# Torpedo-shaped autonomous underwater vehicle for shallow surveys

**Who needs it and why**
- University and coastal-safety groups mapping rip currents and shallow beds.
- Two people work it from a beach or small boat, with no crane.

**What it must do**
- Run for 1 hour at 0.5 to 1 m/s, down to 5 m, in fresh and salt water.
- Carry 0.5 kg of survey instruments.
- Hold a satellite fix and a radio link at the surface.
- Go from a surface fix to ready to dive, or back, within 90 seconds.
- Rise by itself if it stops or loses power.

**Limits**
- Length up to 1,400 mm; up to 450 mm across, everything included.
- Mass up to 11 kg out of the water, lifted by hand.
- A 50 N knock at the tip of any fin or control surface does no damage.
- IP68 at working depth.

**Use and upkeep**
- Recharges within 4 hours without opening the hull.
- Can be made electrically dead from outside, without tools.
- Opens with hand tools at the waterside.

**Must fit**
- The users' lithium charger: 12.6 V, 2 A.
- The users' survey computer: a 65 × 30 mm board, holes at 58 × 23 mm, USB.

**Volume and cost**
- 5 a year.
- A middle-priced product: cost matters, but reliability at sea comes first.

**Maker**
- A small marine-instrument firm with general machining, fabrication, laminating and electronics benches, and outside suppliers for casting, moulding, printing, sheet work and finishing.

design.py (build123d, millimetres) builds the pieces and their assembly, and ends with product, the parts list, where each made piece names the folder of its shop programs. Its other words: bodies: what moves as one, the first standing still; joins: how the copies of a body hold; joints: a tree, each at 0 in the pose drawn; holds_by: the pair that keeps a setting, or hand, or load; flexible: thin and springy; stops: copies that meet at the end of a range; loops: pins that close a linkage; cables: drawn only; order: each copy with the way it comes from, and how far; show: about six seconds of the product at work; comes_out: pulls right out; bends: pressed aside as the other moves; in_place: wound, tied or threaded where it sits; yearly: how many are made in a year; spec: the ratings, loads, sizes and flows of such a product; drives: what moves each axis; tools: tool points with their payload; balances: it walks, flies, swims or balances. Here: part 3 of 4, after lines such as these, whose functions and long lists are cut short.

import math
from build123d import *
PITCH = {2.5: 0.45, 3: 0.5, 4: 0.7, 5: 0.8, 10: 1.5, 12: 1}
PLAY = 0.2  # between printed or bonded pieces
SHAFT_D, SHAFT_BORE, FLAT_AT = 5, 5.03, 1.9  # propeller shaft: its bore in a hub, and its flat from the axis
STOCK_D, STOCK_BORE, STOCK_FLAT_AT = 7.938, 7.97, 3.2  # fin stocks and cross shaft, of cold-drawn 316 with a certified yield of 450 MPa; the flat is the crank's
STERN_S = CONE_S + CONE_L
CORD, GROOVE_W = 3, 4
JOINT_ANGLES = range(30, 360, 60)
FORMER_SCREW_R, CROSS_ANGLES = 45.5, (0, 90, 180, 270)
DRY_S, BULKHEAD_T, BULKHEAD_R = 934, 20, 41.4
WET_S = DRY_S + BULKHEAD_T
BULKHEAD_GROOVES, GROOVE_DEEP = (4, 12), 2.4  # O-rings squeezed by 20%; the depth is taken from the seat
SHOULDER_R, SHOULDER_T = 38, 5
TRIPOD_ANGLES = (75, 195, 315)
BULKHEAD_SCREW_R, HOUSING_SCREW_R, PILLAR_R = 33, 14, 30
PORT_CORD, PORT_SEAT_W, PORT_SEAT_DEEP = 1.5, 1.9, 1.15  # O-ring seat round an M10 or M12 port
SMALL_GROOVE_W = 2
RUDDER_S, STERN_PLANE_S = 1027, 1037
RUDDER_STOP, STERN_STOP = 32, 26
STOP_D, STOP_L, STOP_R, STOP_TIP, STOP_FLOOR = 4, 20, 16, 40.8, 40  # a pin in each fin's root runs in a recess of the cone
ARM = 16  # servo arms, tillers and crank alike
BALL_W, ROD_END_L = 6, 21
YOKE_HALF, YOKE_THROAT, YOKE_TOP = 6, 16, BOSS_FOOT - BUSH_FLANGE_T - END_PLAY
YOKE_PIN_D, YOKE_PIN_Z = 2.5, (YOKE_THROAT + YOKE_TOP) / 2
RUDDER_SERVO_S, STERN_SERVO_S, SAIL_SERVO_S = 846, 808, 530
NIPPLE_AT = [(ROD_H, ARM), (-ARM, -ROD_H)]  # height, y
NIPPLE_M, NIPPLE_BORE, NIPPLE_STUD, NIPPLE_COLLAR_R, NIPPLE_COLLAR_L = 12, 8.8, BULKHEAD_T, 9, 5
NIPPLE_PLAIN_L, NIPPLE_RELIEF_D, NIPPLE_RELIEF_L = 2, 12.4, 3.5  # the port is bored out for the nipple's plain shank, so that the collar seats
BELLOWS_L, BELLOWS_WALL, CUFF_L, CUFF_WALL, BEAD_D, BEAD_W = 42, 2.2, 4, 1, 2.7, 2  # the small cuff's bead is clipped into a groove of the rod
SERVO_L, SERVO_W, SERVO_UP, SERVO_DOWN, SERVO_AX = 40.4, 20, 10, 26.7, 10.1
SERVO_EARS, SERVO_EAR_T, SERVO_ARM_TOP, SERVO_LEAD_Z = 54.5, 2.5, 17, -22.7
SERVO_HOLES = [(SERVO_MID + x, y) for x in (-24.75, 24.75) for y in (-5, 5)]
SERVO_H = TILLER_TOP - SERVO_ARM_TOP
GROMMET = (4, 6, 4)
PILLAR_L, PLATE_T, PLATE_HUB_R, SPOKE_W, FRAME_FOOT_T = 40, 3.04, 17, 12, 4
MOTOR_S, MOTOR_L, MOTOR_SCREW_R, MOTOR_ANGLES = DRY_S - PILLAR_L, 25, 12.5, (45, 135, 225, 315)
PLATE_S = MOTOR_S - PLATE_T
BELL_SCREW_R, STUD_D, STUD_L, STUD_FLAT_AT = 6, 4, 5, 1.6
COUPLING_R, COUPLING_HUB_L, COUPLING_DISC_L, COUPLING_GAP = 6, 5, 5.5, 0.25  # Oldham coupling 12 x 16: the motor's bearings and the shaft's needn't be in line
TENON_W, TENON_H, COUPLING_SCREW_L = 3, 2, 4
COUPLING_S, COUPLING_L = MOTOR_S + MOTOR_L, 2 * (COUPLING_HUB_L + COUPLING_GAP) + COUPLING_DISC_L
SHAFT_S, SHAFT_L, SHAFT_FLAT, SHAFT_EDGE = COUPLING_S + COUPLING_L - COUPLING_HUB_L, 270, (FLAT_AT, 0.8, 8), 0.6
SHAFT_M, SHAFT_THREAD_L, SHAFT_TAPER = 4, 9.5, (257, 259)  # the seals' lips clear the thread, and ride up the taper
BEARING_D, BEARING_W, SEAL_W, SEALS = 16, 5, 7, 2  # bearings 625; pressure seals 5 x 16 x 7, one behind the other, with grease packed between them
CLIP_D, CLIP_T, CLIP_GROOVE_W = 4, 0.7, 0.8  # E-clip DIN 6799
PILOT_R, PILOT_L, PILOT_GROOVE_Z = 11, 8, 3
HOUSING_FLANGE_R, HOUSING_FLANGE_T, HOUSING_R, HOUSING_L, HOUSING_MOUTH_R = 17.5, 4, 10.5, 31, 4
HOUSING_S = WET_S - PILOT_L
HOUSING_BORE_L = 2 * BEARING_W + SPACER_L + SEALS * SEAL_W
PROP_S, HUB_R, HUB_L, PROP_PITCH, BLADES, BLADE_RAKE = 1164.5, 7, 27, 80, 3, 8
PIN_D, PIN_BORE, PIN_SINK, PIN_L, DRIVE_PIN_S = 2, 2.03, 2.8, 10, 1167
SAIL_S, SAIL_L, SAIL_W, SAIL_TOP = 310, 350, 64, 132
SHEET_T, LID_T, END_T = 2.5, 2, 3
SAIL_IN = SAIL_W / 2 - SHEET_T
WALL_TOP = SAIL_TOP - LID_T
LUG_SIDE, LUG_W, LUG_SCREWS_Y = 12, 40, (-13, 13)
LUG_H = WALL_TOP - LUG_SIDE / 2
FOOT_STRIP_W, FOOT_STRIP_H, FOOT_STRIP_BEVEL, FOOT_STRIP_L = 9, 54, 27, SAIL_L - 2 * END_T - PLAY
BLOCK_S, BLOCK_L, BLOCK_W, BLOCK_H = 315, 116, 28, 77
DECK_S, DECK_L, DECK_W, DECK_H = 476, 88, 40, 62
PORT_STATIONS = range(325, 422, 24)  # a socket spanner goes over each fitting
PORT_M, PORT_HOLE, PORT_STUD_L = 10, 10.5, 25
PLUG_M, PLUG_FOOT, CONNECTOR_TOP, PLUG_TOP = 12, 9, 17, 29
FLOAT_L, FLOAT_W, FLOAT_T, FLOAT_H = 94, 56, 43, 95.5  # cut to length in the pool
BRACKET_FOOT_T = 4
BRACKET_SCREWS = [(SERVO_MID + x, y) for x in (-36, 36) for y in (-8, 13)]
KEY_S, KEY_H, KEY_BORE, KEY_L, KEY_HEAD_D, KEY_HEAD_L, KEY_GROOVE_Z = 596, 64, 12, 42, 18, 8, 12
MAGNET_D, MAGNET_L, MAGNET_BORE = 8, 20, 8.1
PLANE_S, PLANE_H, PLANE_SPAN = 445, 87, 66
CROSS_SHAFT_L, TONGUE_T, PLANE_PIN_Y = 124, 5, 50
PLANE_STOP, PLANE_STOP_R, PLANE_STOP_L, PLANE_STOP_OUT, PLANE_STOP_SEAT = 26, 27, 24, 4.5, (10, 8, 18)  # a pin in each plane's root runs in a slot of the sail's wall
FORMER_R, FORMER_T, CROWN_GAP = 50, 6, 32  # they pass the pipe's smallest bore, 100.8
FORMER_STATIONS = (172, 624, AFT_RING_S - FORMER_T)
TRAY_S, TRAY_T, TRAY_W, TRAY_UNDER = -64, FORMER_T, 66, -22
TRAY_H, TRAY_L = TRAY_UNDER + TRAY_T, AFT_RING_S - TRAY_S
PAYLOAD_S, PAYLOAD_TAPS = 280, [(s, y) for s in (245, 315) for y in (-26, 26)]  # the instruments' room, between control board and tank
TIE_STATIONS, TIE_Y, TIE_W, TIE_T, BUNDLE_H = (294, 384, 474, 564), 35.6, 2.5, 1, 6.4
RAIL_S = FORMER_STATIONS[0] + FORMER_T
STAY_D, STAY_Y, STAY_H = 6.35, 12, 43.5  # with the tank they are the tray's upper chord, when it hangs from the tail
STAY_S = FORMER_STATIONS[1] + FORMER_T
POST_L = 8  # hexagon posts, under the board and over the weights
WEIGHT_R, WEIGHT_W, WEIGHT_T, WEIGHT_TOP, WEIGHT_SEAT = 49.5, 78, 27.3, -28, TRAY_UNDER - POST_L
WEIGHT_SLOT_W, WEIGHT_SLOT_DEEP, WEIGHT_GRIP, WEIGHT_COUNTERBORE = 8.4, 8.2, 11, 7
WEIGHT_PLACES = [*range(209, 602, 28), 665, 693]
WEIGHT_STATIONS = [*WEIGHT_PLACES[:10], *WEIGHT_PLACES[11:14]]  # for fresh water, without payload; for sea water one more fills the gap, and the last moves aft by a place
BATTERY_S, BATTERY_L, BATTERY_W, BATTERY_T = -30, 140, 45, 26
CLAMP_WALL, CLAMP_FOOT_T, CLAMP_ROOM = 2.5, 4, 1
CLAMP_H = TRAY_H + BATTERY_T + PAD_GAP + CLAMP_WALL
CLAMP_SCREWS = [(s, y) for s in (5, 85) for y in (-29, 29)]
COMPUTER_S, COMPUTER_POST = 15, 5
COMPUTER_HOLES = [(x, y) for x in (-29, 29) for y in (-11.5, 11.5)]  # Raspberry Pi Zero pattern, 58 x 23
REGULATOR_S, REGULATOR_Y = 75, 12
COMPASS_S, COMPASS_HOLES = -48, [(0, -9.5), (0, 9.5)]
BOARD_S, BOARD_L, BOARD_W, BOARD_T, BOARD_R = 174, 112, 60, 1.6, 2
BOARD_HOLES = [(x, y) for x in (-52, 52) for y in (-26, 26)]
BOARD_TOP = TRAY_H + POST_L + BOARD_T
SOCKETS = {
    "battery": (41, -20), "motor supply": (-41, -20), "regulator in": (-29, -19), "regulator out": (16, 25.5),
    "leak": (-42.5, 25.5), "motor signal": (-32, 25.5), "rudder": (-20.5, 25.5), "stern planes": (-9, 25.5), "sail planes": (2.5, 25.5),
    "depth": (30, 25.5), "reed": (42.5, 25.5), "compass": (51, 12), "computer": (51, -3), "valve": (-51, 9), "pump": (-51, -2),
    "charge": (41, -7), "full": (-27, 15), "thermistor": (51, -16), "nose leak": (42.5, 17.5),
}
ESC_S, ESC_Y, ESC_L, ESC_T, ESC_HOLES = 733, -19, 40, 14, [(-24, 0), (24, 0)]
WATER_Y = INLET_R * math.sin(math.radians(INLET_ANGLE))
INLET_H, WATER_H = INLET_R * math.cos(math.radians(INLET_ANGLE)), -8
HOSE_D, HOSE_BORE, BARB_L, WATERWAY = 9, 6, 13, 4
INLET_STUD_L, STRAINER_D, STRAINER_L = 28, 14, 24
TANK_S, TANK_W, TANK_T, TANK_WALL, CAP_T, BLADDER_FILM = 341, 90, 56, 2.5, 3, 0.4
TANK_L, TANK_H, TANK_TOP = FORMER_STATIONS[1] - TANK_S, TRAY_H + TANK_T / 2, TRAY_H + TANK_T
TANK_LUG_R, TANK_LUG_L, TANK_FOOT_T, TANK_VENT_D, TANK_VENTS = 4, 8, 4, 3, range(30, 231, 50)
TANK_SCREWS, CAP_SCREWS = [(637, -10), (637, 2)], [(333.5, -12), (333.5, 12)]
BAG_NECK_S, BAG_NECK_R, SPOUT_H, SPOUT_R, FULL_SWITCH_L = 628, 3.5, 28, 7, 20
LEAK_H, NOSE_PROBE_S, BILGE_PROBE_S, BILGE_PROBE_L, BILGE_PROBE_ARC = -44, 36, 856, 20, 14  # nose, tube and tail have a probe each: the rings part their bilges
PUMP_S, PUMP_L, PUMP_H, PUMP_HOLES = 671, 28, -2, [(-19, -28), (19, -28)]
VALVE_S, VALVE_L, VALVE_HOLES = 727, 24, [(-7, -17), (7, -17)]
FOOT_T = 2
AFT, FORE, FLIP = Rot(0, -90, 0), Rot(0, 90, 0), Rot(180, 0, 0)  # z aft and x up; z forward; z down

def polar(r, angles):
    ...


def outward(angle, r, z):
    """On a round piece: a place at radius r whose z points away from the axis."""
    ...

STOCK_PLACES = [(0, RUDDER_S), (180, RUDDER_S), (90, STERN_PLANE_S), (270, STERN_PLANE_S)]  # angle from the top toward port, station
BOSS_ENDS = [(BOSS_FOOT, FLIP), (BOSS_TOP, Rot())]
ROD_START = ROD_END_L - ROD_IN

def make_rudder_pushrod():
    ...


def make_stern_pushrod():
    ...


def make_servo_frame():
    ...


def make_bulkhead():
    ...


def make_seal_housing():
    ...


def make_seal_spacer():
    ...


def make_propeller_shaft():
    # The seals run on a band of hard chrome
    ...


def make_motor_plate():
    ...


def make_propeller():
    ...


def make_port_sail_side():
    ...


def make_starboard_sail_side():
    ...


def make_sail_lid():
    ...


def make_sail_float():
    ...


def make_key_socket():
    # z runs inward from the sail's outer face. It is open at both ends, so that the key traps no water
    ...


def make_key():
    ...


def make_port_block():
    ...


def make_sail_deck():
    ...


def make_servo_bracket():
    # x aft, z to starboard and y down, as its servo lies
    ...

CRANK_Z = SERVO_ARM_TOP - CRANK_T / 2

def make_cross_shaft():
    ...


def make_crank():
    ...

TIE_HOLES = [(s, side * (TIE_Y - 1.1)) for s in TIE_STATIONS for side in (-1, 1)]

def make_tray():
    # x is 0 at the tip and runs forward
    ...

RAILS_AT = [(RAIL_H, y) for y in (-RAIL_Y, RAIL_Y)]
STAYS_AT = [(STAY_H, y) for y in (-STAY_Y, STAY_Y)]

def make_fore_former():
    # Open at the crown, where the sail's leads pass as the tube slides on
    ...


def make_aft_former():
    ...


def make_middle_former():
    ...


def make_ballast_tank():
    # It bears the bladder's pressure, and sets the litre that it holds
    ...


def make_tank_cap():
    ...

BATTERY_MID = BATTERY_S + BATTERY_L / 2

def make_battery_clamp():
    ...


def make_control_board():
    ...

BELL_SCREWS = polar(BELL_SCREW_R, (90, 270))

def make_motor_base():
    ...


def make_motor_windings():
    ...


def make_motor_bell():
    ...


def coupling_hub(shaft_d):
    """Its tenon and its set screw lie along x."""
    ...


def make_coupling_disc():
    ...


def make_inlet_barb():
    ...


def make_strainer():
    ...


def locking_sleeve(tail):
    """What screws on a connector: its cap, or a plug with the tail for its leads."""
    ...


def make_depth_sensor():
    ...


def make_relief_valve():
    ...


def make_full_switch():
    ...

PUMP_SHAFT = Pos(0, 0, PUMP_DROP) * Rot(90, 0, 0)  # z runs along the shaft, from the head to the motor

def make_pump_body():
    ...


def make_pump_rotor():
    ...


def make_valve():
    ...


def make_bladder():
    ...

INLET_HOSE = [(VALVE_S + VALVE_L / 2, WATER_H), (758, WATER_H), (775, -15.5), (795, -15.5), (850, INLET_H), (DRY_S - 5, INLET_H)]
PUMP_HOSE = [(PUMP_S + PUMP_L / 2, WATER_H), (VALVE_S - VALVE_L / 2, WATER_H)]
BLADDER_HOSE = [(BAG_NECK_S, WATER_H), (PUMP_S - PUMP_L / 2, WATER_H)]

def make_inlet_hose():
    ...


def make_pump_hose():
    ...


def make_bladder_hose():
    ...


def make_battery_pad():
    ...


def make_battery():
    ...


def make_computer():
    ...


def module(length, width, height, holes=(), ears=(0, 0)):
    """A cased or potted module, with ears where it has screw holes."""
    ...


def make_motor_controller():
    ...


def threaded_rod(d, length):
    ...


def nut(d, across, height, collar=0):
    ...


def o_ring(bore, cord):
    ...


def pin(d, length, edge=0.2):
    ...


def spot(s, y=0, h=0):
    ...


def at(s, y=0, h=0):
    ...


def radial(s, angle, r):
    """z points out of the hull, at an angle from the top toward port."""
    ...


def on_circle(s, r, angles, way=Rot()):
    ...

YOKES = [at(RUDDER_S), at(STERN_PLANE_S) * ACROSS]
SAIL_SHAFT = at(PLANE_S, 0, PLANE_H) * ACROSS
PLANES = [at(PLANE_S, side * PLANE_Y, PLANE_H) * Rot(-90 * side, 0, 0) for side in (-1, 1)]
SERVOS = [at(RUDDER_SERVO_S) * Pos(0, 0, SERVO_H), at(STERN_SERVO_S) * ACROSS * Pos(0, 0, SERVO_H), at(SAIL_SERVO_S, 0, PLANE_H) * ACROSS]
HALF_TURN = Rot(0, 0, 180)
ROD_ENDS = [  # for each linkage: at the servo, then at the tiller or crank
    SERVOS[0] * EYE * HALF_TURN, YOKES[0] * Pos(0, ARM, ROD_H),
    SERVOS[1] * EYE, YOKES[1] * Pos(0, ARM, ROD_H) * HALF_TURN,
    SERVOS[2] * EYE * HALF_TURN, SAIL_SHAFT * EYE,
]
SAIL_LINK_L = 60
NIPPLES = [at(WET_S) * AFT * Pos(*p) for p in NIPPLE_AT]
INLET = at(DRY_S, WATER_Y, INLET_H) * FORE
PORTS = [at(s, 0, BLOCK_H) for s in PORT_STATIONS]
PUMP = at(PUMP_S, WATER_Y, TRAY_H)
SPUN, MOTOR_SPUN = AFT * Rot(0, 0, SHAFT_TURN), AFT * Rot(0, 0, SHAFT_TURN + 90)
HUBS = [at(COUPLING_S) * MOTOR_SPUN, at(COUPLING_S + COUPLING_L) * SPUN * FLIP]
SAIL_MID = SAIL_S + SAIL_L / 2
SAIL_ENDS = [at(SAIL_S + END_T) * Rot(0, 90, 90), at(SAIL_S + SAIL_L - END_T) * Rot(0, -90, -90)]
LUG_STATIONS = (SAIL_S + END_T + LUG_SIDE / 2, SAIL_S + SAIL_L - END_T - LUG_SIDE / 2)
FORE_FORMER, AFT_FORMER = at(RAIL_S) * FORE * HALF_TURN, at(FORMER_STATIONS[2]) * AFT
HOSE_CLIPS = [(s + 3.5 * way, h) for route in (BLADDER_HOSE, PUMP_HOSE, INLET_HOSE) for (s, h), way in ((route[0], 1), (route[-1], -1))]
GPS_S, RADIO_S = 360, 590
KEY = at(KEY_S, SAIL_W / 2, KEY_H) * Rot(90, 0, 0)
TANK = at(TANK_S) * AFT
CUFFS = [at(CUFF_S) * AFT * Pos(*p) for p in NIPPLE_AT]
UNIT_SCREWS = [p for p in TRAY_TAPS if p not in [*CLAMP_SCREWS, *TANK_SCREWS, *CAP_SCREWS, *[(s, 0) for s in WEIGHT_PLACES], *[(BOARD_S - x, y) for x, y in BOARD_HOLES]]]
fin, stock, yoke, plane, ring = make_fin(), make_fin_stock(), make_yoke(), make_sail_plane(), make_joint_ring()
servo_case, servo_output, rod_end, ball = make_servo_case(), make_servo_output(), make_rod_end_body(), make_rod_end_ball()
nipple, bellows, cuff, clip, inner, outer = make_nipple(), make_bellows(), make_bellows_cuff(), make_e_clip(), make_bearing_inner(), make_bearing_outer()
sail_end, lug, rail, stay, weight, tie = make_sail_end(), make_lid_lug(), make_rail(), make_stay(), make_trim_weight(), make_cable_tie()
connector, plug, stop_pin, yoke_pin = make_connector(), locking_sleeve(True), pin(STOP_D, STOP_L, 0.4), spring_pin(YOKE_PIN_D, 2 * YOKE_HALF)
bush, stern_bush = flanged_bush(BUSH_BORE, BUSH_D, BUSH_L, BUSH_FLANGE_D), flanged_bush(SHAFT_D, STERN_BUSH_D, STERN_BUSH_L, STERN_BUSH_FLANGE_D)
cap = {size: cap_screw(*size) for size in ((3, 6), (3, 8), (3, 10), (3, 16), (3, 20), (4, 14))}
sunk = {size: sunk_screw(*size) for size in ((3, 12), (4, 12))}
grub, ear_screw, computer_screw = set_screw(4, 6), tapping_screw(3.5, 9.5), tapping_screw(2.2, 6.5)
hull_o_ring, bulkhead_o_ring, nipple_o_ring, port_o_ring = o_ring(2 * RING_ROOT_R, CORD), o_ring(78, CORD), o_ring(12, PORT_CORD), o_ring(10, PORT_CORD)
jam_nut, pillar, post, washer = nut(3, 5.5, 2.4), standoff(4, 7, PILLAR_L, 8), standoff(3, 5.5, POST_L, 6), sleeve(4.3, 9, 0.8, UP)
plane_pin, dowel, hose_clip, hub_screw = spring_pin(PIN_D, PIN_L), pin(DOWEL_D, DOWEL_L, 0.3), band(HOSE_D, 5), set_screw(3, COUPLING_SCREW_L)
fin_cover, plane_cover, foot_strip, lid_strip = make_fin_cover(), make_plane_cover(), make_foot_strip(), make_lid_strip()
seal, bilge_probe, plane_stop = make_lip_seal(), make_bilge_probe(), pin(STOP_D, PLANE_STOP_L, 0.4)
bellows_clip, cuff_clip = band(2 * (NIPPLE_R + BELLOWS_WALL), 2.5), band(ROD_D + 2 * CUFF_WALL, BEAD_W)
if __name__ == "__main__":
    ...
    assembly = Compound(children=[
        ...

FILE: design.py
        *[radial(s + STOP_R, a, STOP_TIP) * stop_pin for a, s in STOCK_PLACES],  # Stop pin
        *[radial(s, a, YOKE_THROAT) * stock for a, s in STOCK_PLACES],  # Fin stock
        *[radial(s, a, r) * way * bush for r, way in BOSS_ENDS for a, s in STOCK_PLACES],  # Fin bush
        *[place * yoke for place in YOKES],  # Yoke
        *[radial(s, a, YOKE_PIN_Z) * outward(0, -YOKE_HALF, 0) * yoke_pin for a, s in STOCK_PLACES],  # Yoke pin
        at(DRY_S) * AFT * make_bulkhead(),  # Bulkhead-1
        *[at(DRY_S + z + GROOVE_W / 2) * AFT * bulkhead_o_ring for z in BULKHEAD_GROOVES],  # Bulkhead O-ring
        *[place * washer for place in on_circle(WET_S + SHOULDER_T, BULKHEAD_SCREW_R, TRIPOD_ANGLES)],  # Bulkhead washer
        *[place * cap[4, 14] for place in on_circle(WET_S + SHOULDER_T + 0.8, BULKHEAD_SCREW_R, TRIPOD_ANGLES)],  # Bulkhead screw
        *[place * nipple for place in NIPPLES],  # Nipple
        *[place * Pos(0, 0, -PORT_SEAT_DEEP / 2) * nipple_o_ring for place in NIPPLES],  # Nipple O-ring
        *[place * Pos(0, 0, NIPPLE_COLLAR_L) * bellows for place in NIPPLES],  # Bellows
        *[place * Pos(0, 0, NIPPLE_COLLAR_L + 3) * Rot(0, 0, a) * bellows_clip for place, a in zip(NIPPLES, (125, 145))],  # Bellows clip
        *[place * cuff for place in CUFFS],  # Bellows cuff
        *[place * Pos(0, 0, CUFF_L / 2) * cuff_clip for place in CUFFS],  # Cuff clip
        at(HOUSING_S) * AFT * make_seal_housing(),  # Seal housing-1
        at(HOUSING_S + PILOT_GROOVE_Z + SMALL_GROOVE_W / 2) * AFT * o_ring(19.5, PORT_CORD),  # Housing O-ring-1
        *[place * cap[3, 10] for place in on_circle(WET_S + HOUSING_FLANGE_T, HOUSING_SCREW_R, TRIPOD_ANGLES)],  # Housing screw
        *[at(HOUSING_S + HOUSING_BORE_L - n * SEAL_W) * AFT * seal for n in range(1, SEALS + 1)],  # Lip seal
        at(HOUSING_S + 2 * BEARING_W) * AFT * make_seal_spacer(),  # Seal spacer-1
        *[at(HOUSING_S + k * BEARING_W) * AFT * outer for k in range(2)],  # Bearing outer ring
        *[at(HOUSING_S + k * BEARING_W) * AFT * inner for k in range(2)],  # Bearing inner ring
        at(SHAFT_S) * SPUN * make_propeller_shaft(),  # Propeller shaft-1
        *[at(s) * AFT * clip for s in (HOUSING_S - CLIP_T, HOUSING_S + 2 * BEARING_W)],  # Shaft clip
        at(STERN_S) * AFT * stern_bush,  # Stern bush-1
        at(DRIVE_PIN_S) * SPUN * outward(0, -PIN_L / 2, 0) * pin(PIN_D, PIN_L),  # Drive pin-1
        at(PROP_S) * AFT * make_propeller(),  # Propeller-1
        at(PROP_S + HUB_L) * AFT * nut(SHAFT_M, 7, 3.2, 1.8),  # Propeller nut-1
        HUBS[0] * coupling_hub(STUD_D),  # Motor hub-1
        HUBS[1] * coupling_hub(SHAFT_D),  # Shaft hub-1
        at(COUPLING_S + COUPLING_L / 2) * SPUN * make_coupling_disc(),  # Coupling disc-1
        *[place * outward(0, tip + COUPLING_SCREW_L, COUPLING_HUB_L / 2) * hub_screw for place, tip in zip(HUBS, (STUD_FLAT_AT, FLAT_AT))],  # Coupling set screw
        at(MOTOR_S) * AFT * make_motor_base(),  # Motor base-1
        at(MOTOR_S) * AFT * make_motor_windings(),  # Motor windings-1
        at(MOTOR_S) * MOTOR_SPUN * make_motor_bell(),  # Motor bell-1
        at(PLATE_S) * AFT * make_motor_plate(),  # Motor plate-1
        *[place * cap[3, 6] for place in on_circle(PLATE_S, MOTOR_SCREW_R, MOTOR_ANGLES, FLIP)],  # Motor screw
        *[place * pillar for place in on_circle(DRY_S, PILLAR_R, CROSS_ANGLES, FLIP)],  # Motor pillar
        at(PLATE_S) * make_servo_frame(),  # Servo frame-1
        *[place * cap[4, 14] for place in on_circle(PLATE_S - FRAME_FOOT_T, PILLAR_R, CROSS_ANGLES, FLIP)],  # Pillar screw
        *[place * servo_case for place in SERVOS[:2]],  # Servo case
        *[place * servo_output for place in SERVOS[:2]],  # Servo output
        SERVOS[2] * servo_case,  # Sail servo case-1
        SERVOS[2] * servo_output,  # Sail servo output-1

        *[place * Pos(x, y, SERVO_EAR_T) * ear_screw for place in SERVOS for x, y in SERVO_HOLES],  # Servo screw
        *[place * rod_end for place in ROD_ENDS],  # Rod end
        *[place * ball for place in ROD_ENDS],  # Rod end ball
        *[place * Pos(0, 0, BALL_W / 2) * cap[3, 10] for place in ROD_ENDS],  # Pivot screw
        *[place * outward(0, ROD_END_L, 0) * jam_nut for place in ROD_ENDS],  # Jam nut
        ROD_ENDS[0] * outward(0, ROD_START, 0) * make_rudder_pushrod(),  # Rudder pushrod-1
        ROD_ENDS[2] * outward(0, ROD_START, 0) * make_stern_pushrod(),  # Stern pushrod-1
        ROD_ENDS[4] * outward(0, (SAIL_SERVO_S - PLANE_S + SAIL_LINK_L) / 2, 0) * threaded_rod(3, SAIL_LINK_L),  # Sail link-1
        at(SAIL_MID, SAIL_W / 2) * Rot(90, 0, 0) * make_port_sail_side(),  # Port sail side-1
        at(SAIL_MID, -SAIL_W / 2) * HALF_TURN * Rot(90, 0, 0) * make_starboard_sail_side(),  # Starboard sail side-1
        *[place * sail_end for place in SAIL_ENDS],  # Sail end
        at(SAIL_MID, 0, WALL_TOP) * make_sail_lid(),  # Sail lid-1
        *[at(SAIL_MID) * turn * Pos(0, SAIL_IN, FOOT_STRIP_H) * foot_strip for turn in (Rot(), HALF_TURN)],  # Foot strip
        *[at(SAIL_MID) * turn * Pos(0, SAIL_IN - PLAY, WALL_TOP) * lid_strip for turn in (Rot(), HALF_TURN)],  # Lid strip
        *[at(s, 0, LUG_H) * lug for s in LUG_STATIONS],  # Lid lug
        *[place * Pos(y, LUG_H, END_T) * sunk[3, 12] for place in SAIL_ENDS for y in LUG_SCREWS_Y],  # Lid screw
        at(SAIL_S + SAIL_L - END_T - FLOAT_L / 2, 0, FLOAT_H) * make_sail_float(),  # Sail float-1
        KEY * make_key_socket(),  # Key socket-1
        KEY * make_key(),  # Key-1
        KEY * Pos(0, 0, KEY_GROOVE_Z + SMALL_GROOVE_W / 2) * o_ring(9.5, PORT_CORD),  # Key O-ring-1
        KEY * Pos(0, 0, KEY_L - MAGNET_L) * pin(MAGNET_D, MAGNET_L),  # Key magnet-1
        at(BLOCK_S, 0, BLOCK_H) * make_port_block(),  # Port block-1
        at(DECK_S, 0, DECK_H) * make_sail_deck(),  # Sail deck-1
        *[place * Pos(0, 0, -PORT_SEAT_DEEP / 2) * port_o_ring for place in (*PORTS, INLET)],  # Port O-ring
        PORTS[0] * make_depth_sensor(),  # Depth sensor-1
        PORTS[1] * make_relief_valve(),  # Relief valve-1
        *[place * connector for place in PORTS[2:]],  # Hull connector
        PORTS[2] * locking_sleeve(False),  # Connector cap-1
        *[place * plug for place in PORTS[3:]],  # Connector plug
        SERVOS[2] * make_servo_bracket(),  # Servo bracket-1
        *[at(SAIL_SERVO_S + x, y, DECK_H + BRACKET_FOOT_T) * cap[3, 10] for x, y in BRACKET_SCREWS],  # Bracket screw
        *[SAIL_SHAFT * side * Pos(0, 0, SAIL_W / 2) * bush for side in (Rot(), FLIP)],  # Sail bush
        SAIL_SHAFT * Pos(0, 0, -CROSS_SHAFT_L / 2) * Rot(0, 0, -90) * make_cross_shaft(),  # Cross shaft-1
        SAIL_SHAFT * Pos(0, 0, CRANK_Z) * make_crank(),  # Crank-1
        SAIL_SHAFT * outward(-90, STOCK_FLAT_AT + 6, CRANK_Z) * grub,  # Crank set screw-1
        *[place * plane for place in PLANES],  # Sail plane
        *[place * plane_cover for place in PLANES],  # Plane cover
        *[place * Pos(-PLANE_STOP_R, 0, -PLANE_STOP_OUT) * plane_stop for place in PLANES],  # Plane stop
        *[at(PLANE_S, side * PLANE_PIN_Y, PLANE_H - PIN_L / 2) * plane_pin for side in (-1, 1)],  # Plane pin
        at(GPS_S, 0, WALL_TOP) * FLIP * module(40, 40, 13),  # Satellite receiver-1
        at(RADIO_S, 0, WALL_TOP) * FLIP * module(90, 22, 10),  # Radio-1
        at(TRAY_S, 0, TRAY_UNDER) * make_tray(),  # Tray-1
        FORE_FORMER * make_fore_former(),  # Fore former-1
        AFT_FORMER * make_aft_former(),  # Aft former-1
        at(FORMER_STATIONS[1] + FORMER_T) * FORE * HALF_TURN * make_middle_former(),  # Middle former-1
        *[at(RAIL_S, y, h) * AFT * rail for h, y in RAILS_AT],  # Rail
        *[place * Pos(*p, FORMER_T) * sunk[4, 12] for place in (FORE_FORMER, AFT_FORMER) for p in RAILS_AT],  # Rail screw
        *[at(STAY_S, y, h) * AFT * stay for h, y in STAYS_AT],  # Stay
        *[at(FORMER_STATIONS[1] - TANK_LUG_L, y, h) * FORE * cap[3, 20] for h, y in STAYS_AT],  # Fore stay screw
        *[AFT_FORMER * Pos(*p, FORMER_T) * sunk[3, 12] for p in STAYS_AT],  # Aft stay screw
        *[place * cap[3, 16] for place in on_circle(FORMER_STATIONS[2], FORMER_SCREW_R, CROSS_ANGLES, FLIP)],  # Former screw
        *[at(s, 0, TRAY_UNDER) * FLIP * post for s in WEIGHT_PLACES],  # Weight post
        *[at(s) * AFT * weight for s in WEIGHT_STATIONS],  # Trim weight
        *[at(s, 0, WEIGHT_SEAT - WEIGHT_GRIP) * FLIP * cap[3, 16] for s in WEIGHT_STATIONS],  # Weight screw
        at(BATTERY_MID, 0, TRAY_H) * make_battery(),  # Battery-1
        at(BATTERY_MID, 0, TRAY_H) * make_battery_clamp(),  # Battery clamp-1
        at(BATTERY_MID, 0, CLAMP_H - CLAMP_WALL) * make_battery_pad(),  # Battery pad-1
        *[at(s, y, TRAY_H + CLAMP_FOOT_T) * cap[3, 10] for s, y in CLAMP_SCREWS],  # Clamp screw
        at(COMPUTER_S, 0, CLAMP_H + COMPUTER_POST) * make_computer(),  # Computer-1
        *[at(COMPUTER_S - x, y, CLAMP_H + COMPUTER_POST + 1.4) * computer_screw for x, y in COMPUTER_HOLES],  # Computer screw
        at(REGULATOR_S, REGULATOR_Y, CLAMP_H) * module(43, 20, 9),  # Servo regulator-1
        at(COMPASS_S, 0, TRAY_H) * module(22, 12, 9, COMPASS_HOLES, (10, 26)),  # Compass-1
        *[at(BOARD_S - x, y, TRAY_H) * post for x, y in BOARD_HOLES],  # Board post
        at(BOARD_S, 0, TRAY_H + POST_L) * make_control_board(),  # Control board-1
        *[at(BOARD_S - x, y, BOARD_TOP) * cap[3, 6] for x, y in BOARD_HOLES],  # Board screw
        at(KEY_S, 0, TANK_TOP) * module(6, 28, 6),  # Reed switch-1
        at(STAY_S, 0, LEAK_H) * AFT * module(10, 20, 4),  # Leak probe-1
        at(NOSE_PROBE_S) * AFT * Rot(0, 0, 180 - BILGE_PROBE_ARC / 2) * bilge_probe,  # Nose leak probe-1
        at(BILGE_PROBE_S) * AFT * Rot(0, 0, 180 - BILGE_PROBE_ARC / 2) * bilge_probe,  # Tail leak probe-1
        at(ESC_S, ESC_Y, TRAY_H) * make_motor_controller(),  # Motor controller-1
        PUMP * make_pump_body(),  # Pump body-1
        PUMP * PUMP_SHAFT * make_pump_rotor(),  # Pump rotor-1
        at(VALVE_S, WATER_Y, TRAY_H) * make_valve(),  # Ballast valve-1
        *[at(s, y, TRAY_H + FOOT_T) * cap[3, 8] for s, y in UNIT_SCREWS],  # Unit screw
        TANK * make_ballast_tank(),  # Ballast tank-1
        TANK * make_tank_cap(),  # Tank cap-1
        TANK * make_bladder(),  # Bladder-1
        at(TANK_S - CAP_T, 0, SPOUT_H) * FORE * make_full_switch(),  # Full switch-1
        at(TANK_S - CAP_T, 0, STAY_H) * FORE * ear_screw,  # Tank cap screw-1
        *[at(s, y, TRAY_H + TANK_FOOT_T) * cap[3, 10] for s, y in (*TANK_SCREWS, *CAP_SCREWS)],  # Tank screw
        INLET * make_inlet_barb(),  # Inlet barb-1
        at(WET_S, WATER_Y, INLET_H) * AFT * make_strainer(),  # Strainer-1
        at(INLET_HOSE[0][0], WATER_Y, WATER_H) * make_inlet_hose(),  # Inlet hose-1
        at(PUMP_HOSE[0][0], WATER_Y, WATER_H) * make_pump_hose(),  # Pump hose-1
        at(BLADDER_HOSE[0][0], WATER_Y, WATER_H) * make_bladder_hose(),  # Bladder hose-1
        *[at(s, WATER_Y, h) * AFT * Rot(0, 0, 45) * hose_clip for s, h in HOSE_CLIPS],  # Hose clip
        *[at(s, side * TIE_Y, TRAY_UNDER) * Rot(90, 90 * side, 0) * tie for s in TIE_STATIONS for side in (-1, 1)],  # Cable tie
    ])


# ---------------------------------------------------------------- The product

def copies(name, *numbers):
    return [f"{name}-{n}" for n in numbers]


def all_of(name, count):
    return copies(name, *range(1, count + 1))


def made(name, material, finish, *threads):
    return {name: {"folder": name.lower().replace(" ", "_"), "material": material, "finish": finish, **({"threads": list(threads)} if threads else {})}}


def stainless(size, finish="stainless steel"):
    return {"bought": size, "material": "stainless steel 316", "finish": finish}


def unit(name, material, finish, grams, *threads):
    return {"bought": name, "material": material, "finish": finish, "grams": grams, **({"threads": list(threads)} if threads else {})}


def thread(male, d, start, end):
    return {"male": male, "d": d, "pitch": PITCH[d], "from": list(start), "to": list(end)}


def nitrile(size):
    return {"bought": f"ORING {size}", "material": "rubber NBR", "finish": "black rubber"}


def put(names, way=None, travel=30):
    return {"put": [names] if isinstance(names, str) else names, **({"from": list(way), "travel": travel} if way else {})}


def group(name, *steps):
    return {"group": name, "steps": list(steps)}


def out_at(angle):
    return [0, math.sin(math.radians(angle)), math.cos(math.radians(angle))]


def all_round(name, first, angles, travel):
    return [put(f"{name}-{n}", out_at(a), travel) for n, a in enumerate(angles, first)]


def lead(d, colours, *corners, across=(1, 0, 0)):
    """Wires side by side through (station, y, height) corners, each corner rounded to over three diameters."""
    points = [Vector(*spot(*c)) for c in corners]
    ways = [(b - a).normalized() for a, b in zip(points, points[1:])]
    colours, side = colours.split(), Vector(*across)
    through = [(points[0], ways[0], side)]
    for corner, a, b in zip(points[1:], ways, ways[1:]):
        back = (2.8 + len(colours) / 2) * d * math.tan(math.radians(a.get_angle(b)) / 2)
        turned = side.rotate(Axis((0, 0, 0), a.cross(b)), a.get_angle(b))
        through += [(corner - a * back, a, side), (corner + b * back, b, turned)]
        side = turned
    through.append((points[-1], ways[-1], side))
    return [{"d": d, "finish": f"{colour} rubber",
             "through": [["hull", [round(v, 2) for v in p + side * d * (k - (len(colours) - 1) / 2)], [round(v, 3) for v in way]] for p, way, side in through]}
            for k, colour in enumerate(colours)]


def socket(name, rise, dy=0):
    """From a socket of the control board, straight up through its plug to a height."""
    x, y = SOCKETS[name]
    return [(BOARD_S - x, y + dy, BOARD_TOP), (BOARD_S - x, y + dy, rise)]


def lane(y, h, start, end):
    return [(start, y, h), (end, y, h)]


def tied(side, outer, upper, start, height):
    """Down from a height beside the board into one of the four places in the bundle on a ledge, and along it through the middle former."""
    y = side * (TIE_Y + 1.9 + 3.5 * outer)
    return [(start, y, height), *lane(y, TRAY_H + 1.8 + 3 * upper, start, STAY_S + 10)]


def bundled(name, rise, *place):
    """From a socket, straight across to the bundle."""
    foot, top = socket(name, rise)
    return [foot, top, *tied(*place, top[0], rise)]


AHEAD, ASTERN, ABOVE, BELOW, PORT, STARBOARD = [1, 0, 0], [-1, 0, 0], [0, 0, 1], [0, 0, -1], [0, 1, 0], [0, -1, 0]
YELLOW, GREY, NYLON = "#f2b705 paint", "light grey plastic", "white plastic"
SERVO = "waterproof hobby servo standard 60 g, metal gears 250:1, potentiometer, 1.7 N m at 6 V 2.3 A, with aluminium arm"
WET_SERVO = "underwater servo of standard size, oil-filled case with shaft seal and potted lead, rated to work at 30 m, metal gears 250:1, potentiometer, 1.7 N m at 6 V 2.3 A, with aluminium arm"
SERVO_UNITS = [["Servo case-1", "Servo output-1"], ["Servo case-2", "Servo output-2"], ["Sail servo case-1", "Sail servo output-1"]]
ARM_THREAD = thread(False, 3, (0, ARM, SERVO_ARM_TOP), (0, ARM, SERVO_ARM_TOP - 4.5))
MOTOR = "brushless outrunner motor 4010, 370 KV, 11.1 V 22 A, with a flat on its shaft"
GEAR_PUMP = "DC motor 12 V 1.2 A with reversible gear pump head, 20 mL/s at 1 bar, its filling side bypassed at 0.3 bar"
BELLOWS = "pressure bellows for a 3 mm pushrod, 42 long, stroke 20, 70 Shore A, rated 1 bar from outside"
BILGE_PROBE = unit("self-adhesive leak probe with two contacts, 5 V", "FR4", "red plastic", 1)
ROD_END = "stainless female rod end M3, bore 3, 2.4 kN"
BUSH = unit("flanged plain bush 8 x 10 x 5.5, flange 15, plastic", "acetal (POM)", "#f2b705 plastic", 0.4)
HOSE = {**unit("silicone hose 6 x 9", "silicone", "clear", 2), "tube": HOSE_D}
FIN_PIECES = ("Fin", "Fin cover", "Fin stock", "Fin pin", "Stop pin", "Yoke pin")
PUSHRODS = [(1, "Rudder pushrod-1"), (2, "Stern pushrod-1")]
HOSE_RUNS = {"Bladder hose-1": ("Bladder-1", "Pump body-1"), "Pump hose-1": ("Pump body-1", "Ballast valve-1"), "Inlet hose-1": ("Ballast valve-1", "Inlet barb-1")}
PORT_STUD, INLET_STUD = (thread(True, PORT_M, (0, 0, 0), (0, 0, -length)) for length in (PORT_STUD_L, INLET_STUD_L))
PLUG_THREAD = thread(False, PLUG_M, (0, 0, PLUG_FOOT), (0, 0, CONNECTOR_TOP))
POST = unit("male-female hexagon standoff M3 x 8 + 6, 5.5 across flats, brass", "brass", "brass", 1.8,
            thread(True, 3, (0, 0, 0), (0, 0, -6)), thread(False, 3, (0, 0, POST_L), (0, 0, POST_L - 6)))
COMPUTER_H = CLAMP_H + COMPUTER_POST + 1.4
SERVO_LEAD_OUT = SERVO_AX + GROMMET[0]
DEPTH_S, _, CHARGE_PORT_S, USB_PORT_S, SERVO_PORT_S = PORT_STATIONS
SUPPLY_S = BOARD_S - SOCKETS["motor supply"][0]
STUD_END, PLUG_END = BLOCK_H - PORT_STUD_L, BLOCK_H + PLUG_TOP
BATTERY_LEAD_S, ESC_FRONT, REGULATOR_END = BATTERY_S + BATTERY_L - 10, ESC_S - ESC_L / 2, REGULATOR_S + 21.5
SERVO_WIRES, BUS_WIRES = "brown red orange", "red yellow blue black"
CROWN_H = TANK_TOP + 2  # cables from the sail run forward over the tank


def linkage(number, name, rod):
    """A pushrod goes in from the dry side with its front end on; bellows and aft end follow."""
    fore, aft, way = 2 * number - 1, 2 * number, (ABOVE, STARBOARD)[number - 1]
    return [
        group(name, put(rod), put(f"Jam nut-{fore}", AHEAD, 15), put([f"Rod end-{fore}", f"Rod end ball-{fore}"], AHEAD, 12)),
        {"put": [f"@{name}"], "path": [[1.5 * v for v in way], [260, 0, 0]]}, put(f"Pivot screw-{fore}", way, 15),
        put([f"Bellows-{number}", f"Bellows cuff-{number}"], ASTERN, 75), put(f"Bellows clip-{number}", ASTERN, 75), put(f"Cuff clip-{number}", ASTERN, 45),
        put(f"Jam nut-{aft}", ASTERN, 15), put([f"Rod end-{aft}", f"Rod end ball-{aft}"], ASTERN, 12),
    ]


def servo_into(number, side, way):
    return [put(SERVO_UNITS[number - 1], side, 40), put(copies("Servo screw", *range(4 * number - 3, 4 * number + 1)), way, 12)]


product = {
    "name": "Autonomous underwater vehicle",
    "yearly": 5,
    "balances": True,
    "pieces": {
        **made("Nose shell", "PA12", YELLOW), **made("Middle tube", "PVC", YELLOW), **made("Tail shell", "PA12", YELLOW), **made("Tail cone", "PA12", YELLOW),
        "Fore ring": {"folder": "joint_ring", "material": "PVC", "finish": YELLOW},
        "Aft ring": {"folder": "joint_ring", "material": "PVC", "finish": "white paint"},
        **made("Seal sleeve", "PVC", GREY),
        **made("Bulkhead", "acetal (POM)", "white plastic", *[thread(False, NIPPLE_M, (*p, BULKHEAD_T - NIPPLE_RELIEF_L), (*p, 0)) for p in NIPPLE_AT]),
        **made("Fin", "PA12", YELLOW), **made("Fin cover", "PA12", YELLOW), **made("Fin stock", "stainless steel 316", "stainless steel"), **made("Yoke", "brass C360", "brass"),
        **made("Rudder pushrod", "stainless steel 316", "stainless steel"), **made("Stern pushrod", "stainless steel 316", "stainless steel"),
        **made("Nipple", "brass C360", "brass", thread(True, NIPPLE_M, (0, 0, -NIPPLE_STUD), (0, 0, -NIPPLE_PLAIN_L))), **made("Servo frame", "PA12", NYLON),
        **made("Seal housing", "brass C360", "brass"), **made("Seal spacer", "brass C360", "brass"),
        **made("Propeller shaft", "stainless steel 316", "stainless steel"),
        **made("Motor plate", "aluminium 6061-T6", "aluminium"), **made("Propeller", "PA12", NYLON),
        **made("Port sail side", "ABS", YELLOW), **made("Starboard sail side", "ABS", YELLOW), **made("Sail end", "ABS", YELLOW), **made("Sail lid", "ABS", YELLOW),
        **made("Foot strip", "ABS", GREY), **made("Lid strip", "ABS", GREY),
        **made("Lid lug", "ABS", GREY), **made("Port block", "ABS", GREY), **made("Sail deck", "ABS", GREY),
        **made("Sail float", "foam", "light grey plastic"), **made("Key socket", "ABS", YELLOW), **made("Key", "PVC", GREY),
        **made("Servo bracket", "PA12", NYLON), **made("Sail plane", "PA12", YELLOW), **made("Plane cover", "PA12", YELLOW),
        **made("Cross shaft", "stainless steel 316", "stainless steel"), **made("Crank", "brass C360", "brass"),
        **made("Tray", "PVC", GREY), **made("Fore former", "PVC", GREY), **made("Middle former", "PVC", GREY), **made("Aft former", "PVC", GREY),
        **made("Rail", "brass C360", "brass"), **made("Trim weight", "brass C360", "brass"), **made("Battery clamp", "PA12", NYLON),
        **made("Stay", "aluminium 6061-T6", "aluminium"), **made("Ballast tank", "PA12", NYLON), **made("Tank cap", "PA12", NYLON),
        **made("Control board", "FR4", "green"),
        "Hull O-ring": nitrile("97x3"), "Bulkhead O-ring": nitrile("78x3"), "Housing O-ring": nitrile("19.5x1.5"),
        "Nipple O-ring": nitrile("12x1.5"), "Port O-ring": nitrile("10x1.5"), "Key O-ring": nitrile("9.5x1.5"),
        # Headless screws and pivot screws have a nylon locking patch; coupling and motor screws take thread locker.
        "Joint screw": stainless("ISO4026 M4x8", YELLOW), "Cone screw": stainless("ISO4026 M3x8", YELLOW), "Lid screw": stainless("ISO10642 M3x12", YELLOW),
        "Joint insert": {"bought": "INSERT M4x4"}, "Cone insert": {"bought": "INSERT M3x4"},
        "Coupling set screw": stainless("ISO4026 M3x4"), "Crank set screw": stainless("ISO4026 M4x6"),
        "Bulkhead washer": stainless("ISO7089 M4"), "Bulkhead screw": stainless("ISO4762 M4x14"), "Pillar screw": stainless("ISO4762 M4x14"),
        "Housing screw": stainless("ISO4762 M3x10"), "Pivot screw": stainless("ISO4762 M3x10"), "Bracket screw": stainless("ISO4762 M3x10"),
        "Motor screw": stainless("ISO4762 M3x6"), "Former screw": stainless("ISO4762 M3x16"),
        "Rail screw": stainless("ISO10642 M4x12"), "Weight screw": stainless("ISO4762 M3x16"), "Clamp screw": stainless("ISO4762 M3x10"),
        "Unit screw": stainless("ISO4762 M3x8"), "Board screw": stainless("ISO4762 M3x6"), "Tank screw": stainless("ISO4762 M3x10"),
        "Fore stay screw": stainless("ISO4762 M3x20"), "Aft stay screw": stainless("ISO10642 M3x12"), "Tank cap screw": stainless("TAPPING 3.5x9.5"),
        "Servo screw": stainless("TAPPING 3.5x9.5"), "Computer screw": stainless("TAPPING 2.2x6.5"),
        "Jam nut": stainless("ISO4032 M3"), "Propeller nut": stainless("ISO10511 M4"), "Sail link": stainless("ROD M3x60"),
        "Shaft clip": stainless("DIN6799 4"), "Drive pin": stainless("ISO2338 2x10"), "Plane pin": stainless("slotted spring pin ISO 8752, 2 x 10", YELLOW),
        "Yoke pin": stainless("slotted spring pin ISO 8752, 2.5 x 12"), "Stop pin": stainless("ISO2338 4x20"), "Plane stop": stainless("ISO2338 4x24"), "Fin pin": stainless("ISO2338 3x24", YELLOW),
        "Bearing inner ring": stainless("BEARING 625"), "Bearing outer ring": stainless("BEARING 625"),
        "Fin bush": BUSH, "Sail bush": BUSH, "Stern bush": unit("flanged plain bush 5 x 7 x 5, flange 11, plastic", "acetal (POM)", "#f2b705 plastic", 0.2),
        "Lip seal": unit("pressure shaft seal 5 x 16 x 7, short backed lip, rated 3 bar at 3000 rpm, FKM, stainless spring", "rubber FKM", "black rubber", 2.7),
        **{name: unit(f"Oldham coupling hub 12, bore {d}, 1 N m, for 1 mm of offset and 3 degrees", "aluminium 7075-T6", "black anodised", 1.4,
                      thread(False, 3, (d / 2, 0, COUPLING_HUB_L / 2), (COUPLING_R, 0, COUPLING_HUB_L / 2))) for name, d in (("Motor hub", STUD_D), ("Shaft hub", SHAFT_D))},
        "Coupling disc": unit("Oldham coupling disc 12, 1 N m", "acetal (POM)", "black plastic", 0.7),
        "Bellows": unit(BELLOWS, "rubber EPDM", "black rubber", 3.9), "Bellows cuff": unit(BELLOWS, "rubber EPDM", "black rubber", 0.1),
        "Cuff clip": unit("ear clip for a 5 mm boot", "stainless steel 304", "stainless steel", 0.25),
        "Bellows clip": unit("ear clip for a 15.4 mm boot", "stainless steel 304", "stainless steel", 0.65),
        "Motor base": unit(MOTOR, "aluminium 7075-T6", "black anodised", 16.5, *[thread(False, 3, (*p, 0), (*p, 4)) for p in polar(MOTOR_SCREW_R, MOTOR_ANGLES)]),
        "Motor windings": unit(MOTOR, "copper", "copper", 49.6),
        "Motor bell": unit(MOTOR, "aluminium 7075-T6", "grey anodised", 51.9, *[thread(False, 3, (*p, MOTOR_L), (*p, MOTOR_L - 4)) for p in BELL_SCREWS]),
        "Motor pillar": unit("male-female hexagon standoff M4 x 40 + 8, 7 across flats, aluminium", "aluminium 6061-T6", "aluminium", 4.6,
                             thread(True, 4, (0, 0, 0), (0, 0, -8)), thread(False, 4, (0, 0, PILLAR_L), (0, 0, PILLAR_L - 8))),
        "Board post": POST, "Weight post": POST,
        "Servo case": unit(SERVO, "PA6-GF30", "black plastic", 58),
        "Servo output": unit(SERVO, "aluminium 6061-T6", "red anodised", 4, ARM_THREAD),
        "Sail servo case": unit(WET_SERVO, "aluminium 6061-T6", "black anodised", 74),
        "Sail servo output": unit(WET_SERVO, "aluminium 6061-T6", "red anodised", 4, ARM_THREAD),
        "Rod end": unit(ROD_END, "stainless steel 316", "stainless steel", 4.5, thread(False, 3, (ROD_END_L, 0, 0), (ROD_END_L - 10, 0, 0))),
        "Rod end ball": unit(ROD_END, "stainless steel 316", "chrome", 1.5),
        "Depth sensor": unit("pressure sensor 2 bar absolute, I2C, 5 V, M10 x 25", "aluminium 6061-T6", "red anodised", 13, PORT_STUD),
        "Relief valve": unit("pressure relief valve M10 x 25, opens outward at 0.3 bar, with vacuum port", "aluminium 6061-T6", "black anodised", 12, PORT_STUD),
        "Hull connector": unit("keyed bulkhead connector M10 x 25, 8 pins of 3 A, IP68, with leads", "aluminium 6061-T6", "red anodised", 11,
                               PORT_STUD, thread(True, PLUG_M, (0, 0, PLUG_FOOT), (0, 0, CONNECTOR_TOP))),
        "Connector plug": unit("keyed cable plug with locking sleeve M12, 8 pins, IP68", "PA6-GF30", "black plastic", 4, PLUG_THREAD),
        "Connector cap": unit("sealing cap M12, IP68", "PA6-GF30", "black plastic", 1.5, PLUG_THREAD),
        "Inlet barb": unit("bulkhead hose tail M10 x 28, for hose of 6 mm", "brass", "brass", 25, INLET_STUD),
        "Strainer": unit("suction strainer M10, gauze 0.2 mm", "stainless steel 316", "stainless steel", 10, thread(False, PORT_M, (0, 0, 0), (0, 0, INLET_STUD_L - BULKHEAD_T))),
        "Full switch": unit("pressure switch M10 with its seal, normally closed, opens at 0.2 bar, 24 V 0.1 A", "PPS-GF40", "black plastic", 10, thread(True, PORT_M, (0, 0, 0), (0, 0, -2 * CAP_T))),
        "Key magnet": unit("neodymium magnet 8 x 20, N42, epoxy coated", "neodymium", "black plastic", 7.5),
        "Satellite receiver": unit("potted GNSS receiver with patch antenna, 5 V 40 mA", "ABS", "black plastic", 30),
        "Radio": unit("potted 433 MHz telemetry radio with antenna, 5 V 100 mA", "ABS", "black plastic", 26),
        "Battery": unit("lithium polymer battery 3S 11.1 V 5 Ah 30 A, with balancing protection board and thermistor", "ABS", "blue plastic", 390),
        "Computer": unit("single-board computer 65 x 30 with memory card and two USB host ports, 5 V 0.6 A", "FR4", "green plastic", 12),
        "Servo regulator": unit("step-down regulator module 6 V 8 A", "ABS", "red plastic", 18),
        "Compass": unit("inertial unit with compass and barometer, 10 axes, I2C, 5 V 15 mA", "ABS", "blue plastic", 6),
        "Reed switch": unit("cased reed switch, normally open, 0.5 A", "ABS", "white plastic", 2),
        "Leak probe": unit("leak probe with two contacts, 5 V", "FR4", "red plastic", 2),
        "Nose leak probe": BILGE_PROBE, "Tail leak probe": BILGE_PROBE,
        "Motor controller": unit("reversing brushless speed controller 30 A, 11.1 V, with current sensing, its limit set to 12 A, and heat sink", "aluminium 6063-T6", "black anodised", 42),
        "Pump body": unit(GEAR_PUMP, "PPS-GF40", "grey plastic", 125), "Pump rotor": unit(GEAR_PUMP, "stainless steel 316", "stainless steel", 6),
        "Ballast valve": unit("solenoid valve 2/2, normally closed, 12 V 0.35 A, bore 4, hose 6 mm", "PPS-GF40", "black plastic", 70),
        "Bladder": unit("ballast bladder 1 litre, welded polyurethane film", "TPU", "blue plastic", 40, thread(False, PORT_M, (SPOUT_H, 0, -CAP_T), (SPOUT_H, 0, CAP_T))),
        "Inlet hose": {**HOSE, "grams": 8}, "Pump hose": HOSE, "Bladder hose": HOSE,
        "Hose clip": unit("ear clip for a 9 mm hose", "stainless steel 304", "stainless steel", 0.8),
        "Cable tie": {**unit("cable tie 2.5 x 100, nylon, 80 N", "PA66", "white plastic", 0.3), "flexible": True},
        "Battery pad": unit("self-adhesive foam tape 20 x 3, 80 long", "foam", "black rubber", 0.7),
    },
    "bodies": {
        "hull": ["Middle tube-1"],
        "propeller": ["Propeller-1", "Propeller nut-1", "Drive pin-1", "Propeller shaft-1", *all_of("Shaft clip", 2), *all_of("Bearing inner ring", 2),
                      "Shaft hub-1", "Coupling disc-1", "Motor hub-1", *all_of("Coupling set screw", 2), "Motor bell-1"],
        "rudder": [*[c for name in FIN_PIECES for c in copies(name, 1, 2)], "Yoke-1", "Rod end ball-2", "Pivot screw-2"],
        "stern planes": [*[c for name in FIN_PIECES for c in copies(name, 3, 4)], "Yoke-2", "Rod end ball-4", "Pivot screw-4"],
        "sail planes": [*all_of("Sail plane", 2), *all_of("Plane cover", 2), *all_of("Plane pin", 2), *all_of("Plane stop", 2), "Cross shaft-1", "Crank-1", "Crank set screw-1", "Rod end ball-6", "Pivot screw-6"],
        **{f"{name} arm": [SERVO_UNITS[n - 1][1], f"Rod end ball-{2 * n - 1}", f"Pivot screw-{2 * n - 1}"] for n, name in enumerate(("rudder", "stern", "sail"), 1)},
        **{f"{name} rod": [rod, *copies("Rod end", 2 * n - 1, 2 * n), *copies("Jam nut", 2 * n - 1, 2 * n), *[f"Bellows cuff-{n}", f"Cuff clip-{n}"] * (n < 3)]
           for n, (name, rod) in enumerate((("rudder", "Rudder pushrod-1"), ("stern", "Stern pushrod-1"), ("sail", "Sail link-1")), 1)},
        "pump rotor": ["Pump rotor-1"],
        "key": ["Key-1", "Key O-ring-1", "Key magnet-1"],
    },
    "joins": [
        ["Nose shell-1", "Fore ring-1", "glue"], ["Tail shell-1", "Aft ring-1", "glue"], ["Seal sleeve-1", "Tail shell-1", "glue"],
        *[[c, "Tail cone-1", "press"] for c in (*all_of("Fin bush", 8), "Stern bush-1")],  # their flanges are shut in by fins, yokes and propeller
        # Inserts are knurled, and are set in warm
        *[[c, "Tail cone-1", "press"] for c in all_of("Cone insert", 4)],
        *[[f"Joint insert-{n}", "Fore ring-1" if n <= len(JOINT_ANGLES) else "Aft ring-1", "press"] for n in range(1, 2 * len(JOINT_ANGLES) + 1)],
        *[[f"{name}-{n}", f"Fin-{n}", "glue"] for name in ("Fin stock", "Stop pin", "Fin cover") for n in range(1, 5)],
        *[[f"Fin pin-{n}", f"{seat}-{n}", "press"] for n in range(1, 5) for seat in ("Fin stock", "Fin")],  # m6 in H7, drawn at nominal size
        *[[f"Yoke pin-{n}", seat, "press"] for n in range(1, 5) for seat in (f"Fin stock-{n}", f"Yoke-{(n + 1) // 2}")],

        # Bearings and seals are drawn at nominal size. The seals' rubber cases are oversize; the rings are a push fit between shoulders and clips
        *[[c, "Seal housing-1", "press"] for c in (*all_of("Lip seal", SEALS), *all_of("Bearing outer ring", 2))],
        *[[c, "Propeller shaft-1", "press"] for c in all_of("Bearing inner ring", 2)],
        *[[c, "Propeller shaft-1", "snap"] for c in all_of("Shaft clip", 2)],
        # Bellows and hoses are stretched over their tails, and then clipped
        *[join for n in (1, 2) for join in ([f"Bellows-{n}", f"Nipple-{n}", "press"], [f"Bellows clip-{n}", f"Bellows-{n}", "clamp"])],
        *[join for n, rod in PUSHRODS for join in ([f"Bellows cuff-{n}", rod, "press"], [f"Cuff clip-{n}", f"Bellows cuff-{n}", "clamp"])],
        *[[hose_copy, tail, "press"] for hose_copy, tails in HOSE_RUNS.items() for tail in tails],
        *[[c, "Middle tube-1", "glue"] for c in ("Port block-1", "Sail deck-1", "Port sail side-1", "Starboard sail side-1", *all_of("Sail end", 2))],
        *[[end, side, "glue"] for end in all_of("Sail end", 2) for side in ("Port sail side-1", "Starboard sail side-1")],
        *[[f"Foot strip-{n}", seat, "glue"] for n, side in enumerate(("Port sail side-1", "Starboard sail side-1"), 1) for seat in (side, "Middle tube-1")],
        *[[c, "Sail lid-1", "glue"] for c in (*all_of("Lid lug", 2), *all_of("Lid strip", 2), "Satellite receiver-1", "Radio-1")],
        ["Sail float-1", "Sail end-2", "glue"], ["Key socket-1", "Port sail side-1", "glue"], ["Key magnet-1", "Key-1", "glue"],
        *[[f"{name}-{n}", f"Sail plane-{n}", "glue"] for name in ("Plane cover", "Plane stop") for n in (1, 2)],
        ["Sail bush-1", "Starboard sail side-1", "press"], ["Sail bush-2", "Port sail side-1", "press"],
        *[[f"Plane pin-{n}", seat, "press"] for n in (1, 2) for seat in ("Cross shaft-1", f"Sail plane-{n}")],  # all spring pins are drawn closed to their holes
        *[[c, "Tray-1", "glue"] for c in ("Fore former-1", "Middle former-1", "Aft former-1")],
        *[[c, "Tray-1", "tie"] for c in all_of("Cable tie", len(TIE_HOLES))], ["Battery pad-1", "Battery clamp-1", "glue"],
        ["Servo regulator-1", "Battery clamp-1", "glue"], ["Reed switch-1", "Ballast tank-1", "glue"],
        ["Leak probe-1", "Middle former-1", "glue"], ["Nose leak probe-1", "Nose shell-1", "glue"], ["Tail leak probe-1", "Tail shell-1", "glue"],
        *[[f"Hose clip-{2 * k + n}", hose_copy, "clamp"] for k, hose_copy in enumerate(HOSE_RUNS) for n in (1, 2)],
    ],
    "joints": [  # the servos' pulses end at 30 degrees for the rudder and 25 for the planes, short of the stops
        {"name": "sail planes", "type": "hinge", "on": "hull", "moves": "sail planes", "at": spot(PLANE_S, 0, PLANE_H), "axis": PORT, "range": [-PLANE_STOP, PLANE_STOP]},
        {"name": "ballast pump", "type": "hinge", "on": "hull", "moves": "pump rotor", "at": spot(PUMP_S, WATER_Y, PUMP_H), "axis": PORT},
        {"name": "rudder", "type": "hinge", "on": "hull", "moves": "rudder", "at": spot(RUDDER_S), "axis": ABOVE, "range": [-RUDDER_STOP, RUDDER_STOP]},
        {"name": "stern planes", "type": "hinge", "on": "hull", "moves": "stern planes", "at": spot(STERN_PLANE_S), "axis": PORT, "range": [-STERN_STOP, STERN_STOP]},
        {"name": "propeller", "type": "hinge", "on": "hull", "moves": "propeller", "at": spot(PROP_S + HUB_L / 2), "axis": AHEAD},
        {"name": "key", "type": "slide", "on": "hull", "moves": "key", "at": list(KEY.position), "axis": PORT, "range": [0, KEY_L + 2], "comes_out": True, "holds_by": ["Key O-ring-1", "Key socket-1"]},
        # The rod ends are ball joints, which work here as hinges
        *[joint for k, (name, axis) in enumerate((("rudder", ABOVE), ("stern", PORT), ("sail", PORT))) for joint in (
            {"name": f"{name} arm", "type": "hinge", "on": "hull", "moves": f"{name} arm", "at": list(SERVOS[k].position), "axis": axis},
            {"name": f"{name} rod", "type": "hinge", "on": f"{name} arm", "moves": f"{name} rod", "at": list(ROD_ENDS[2 * k].position), "axis": axis},
        )],
    ],
    "stops": [{"joint": joint, "at": way * stop, "between": [stop_pin, seat]}
              for joint, stop, stop_pin, seat in (("rudder", RUDDER_STOP, "Stop pin-1", "Tail cone-1"), ("stern planes", STERN_STOP, "Stop pin-3", "Tail cone-1"),
                                                  ("sail planes", PLANE_STOP, "Plane stop-1", "Starboard sail side-1")) for way in (-1, 1)],
    "loops": [{"between": [rod, surface], "at": list(ROD_ENDS[2 * k + 1].position), "axis": axis}
              for k, (rod, surface, axis) in enumerate((("rudder rod", "rudder", ABOVE), ("stern rod", "stern planes", PORT), ("sail rod", "sail planes", PORT)))],
    "bends": [[f"Bellows-{n}", other] for n, rod in PUSHRODS for other in (rod, f"Bellows cuff-{n}", f"Cuff clip-{n}")],
    "drives": [
        *[{"joint": joint, "by": servo, "rated": 1, "peak": 1.7, "speed": 300, "brake": False}
          for joint, servo in zip(("rudder", "stern planes", "sail planes"), SERVO_UNITS)],
        # 0.026 N m an ampere: 8 A rated, 12 A at the controller's limit; 4100 rpm without load
        {"joint": "propeller", "by": ["Motor windings-1", "Motor bell-1"], "rated": 0.2, "peak": 0.3, "speed": 18000, "brake": False},
        {"joint": "ballast pump", "by": ["Pump body-1", "Pump rotor-1"], "rated": 0.015, "peak": 0.04, "speed": 24000, "brake": False},
    ],
    "tools": [{"on": "Tray-1", "at": spot(PAYLOAD_S, 0, TRAY_H), "payload_kg": 0.5}],  # there is no tool: the payload rides on the tray, in place of the two trim weights below it
    # Rails
    #   11.1 V, 30 A: battery, to the fuses F1 and F2.
    #   12.6 V, 2 A: charging, 3 hours, through the capped connector in the sail (3 A), fuse F3 (3 A), switch Q3 (5 A, 0.02 ohm) and F2. Q3 blocks
    #     both ways: its driver, fed from the socket, opens it when the current would turn, and when the pack's thermistor reads 45 C.
    #   11.1 V, 10 A: fuse F2 and the main switch Q2, which the reed switch holds on while the key is in. With the key out, everything is off and stays off.
    #     It feeds both regulators, pump, valve and the coil of K1: 8.2 A with all of them at stall.
    #   11.1 V, 15 A: fuse F1 and relay K1 (16 A), for the motor alone. K1 stays open until the microcontroller arms it.
    #   6 V, 8 A: servo regulator; three servos of 2.3 A at stall, each behind a 3 A fuse of its own (F4 to F6).
    #   5 V, 2 A: regulator U1; microcontroller, computer and sensors, 1 A in all.
    # Loads and inputs
    #   Motor, 12 A peak: three phases from the motor controller, which has its supply pair and its signal lead along the tray.
    #   Servos: pulses from the microcontroller, each by its own lead; the sail's passes a hull connector. Their potentiometers are their encoders.
    #   Pump, 3 A at stall: bridge U2. Valve, 0.35 A: switch Q1, with a diode across its coil.
    #   Full switch: it lies in the bridge's filling input, and stops the pump when the bladder meets the tank. Emptying is timed.
    #   Depth sensor and compass: I2C. The three leak probes, in parallel, and the battery's voltage: analogue inputs. Satellite receiver and radio: the computer's USB.
    # Plugs on the control board: XT60 and XT30 for the supplies, JST XH for servos, valve, pump and charging, JST PH for logic and sensors.
    "cables": [
        *[wire for colour, y, dy in (("red", -9, 3.6), ("black", -15, -3.6))
          for wire in lead(3, colour, (BATTERY_LEAD_S, y, TRAY_H + BATTERY_T), (BATTERY_LEAD_S, y, 24), *socket("battery", 24, dy)[::-1])],
        *lead(3, "red", *socket("motor supply", 26, 3.6), *tied(-1, 0, 1, SUPPLY_S, 26), (688, -37.5, -11), (ESC_FRONT - 10, ESC_Y - 9, -8.5), (ESC_FRONT, ESC_Y - 9, -8.5)),
        *lead(3, "black", *socket("motor supply", 21, -3.6), *tied(-1, 0, 0, SUPPLY_S - 17, 21), (688, -37.5, -14), (ESC_FRONT - 10, ESC_Y - 9, -12.5), (ESC_FRONT, ESC_Y - 9, -12.5)),
        *[wire for colour, dy, (h, y) in zip(("blue", "yellow", "red"), (-4, 0, 4), polar(18.8, (305, 315, 325)))
          for wire in lead(2, colour, (ESC_FRONT + ESC_L, ESC_Y + dy, TRAY_H + 10), (765, ESC_Y + dy, TRAY_H + 10), *lane(-22 + dy / 2, 20 + dy / 2, 795, 860), (878, y, h), (MOTOR_S, y, h))],
        *lead(1.2, "white black", *bundled("motor signal", 9, 1, 0, 1), (658, 37, 18), (692, 28, 18), (702, ESC_Y + 8, TRAY_H + 9), (ESC_FRONT, ESC_Y + 8, TRAY_H + 9)),
        *lead(1.2, SERVO_WIRES, *bundled("rudder", 9, 1, 0, 0), (660, 35, -8), (688, 35, 3), (712, 2, 3), (745, 2, -6), *lane(12.5, -13, 764, 782),
              (800, 12.5, -20), (822, 0, SERVO_H + SERVO_LEAD_Z), (RUDDER_SERVO_S - SERVO_LEAD_OUT, 0, SERVO_H + SERVO_LEAD_Z)),
        *lead(1.2, SERVO_WIRES, *bundled("stern planes", 9, 1, 1, 0), (735, 39, -13.5), (765, 36, -4), *lane(36, 0, 790, 836), (836, -SERVO_H - SERVO_LEAD_Z, 0),
              (STERN_SERVO_S + SERVO_LEAD_OUT, -SERVO_H - SERVO_LEAD_Z, 0)),
        *lead(1.2, "green black", *bundled("leak", 9, 1, 1, 1), (644, 38, -25), (644, 12, -25), (644, 0, LEAK_H), (STAY_S + 4, 0, LEAK_H)),
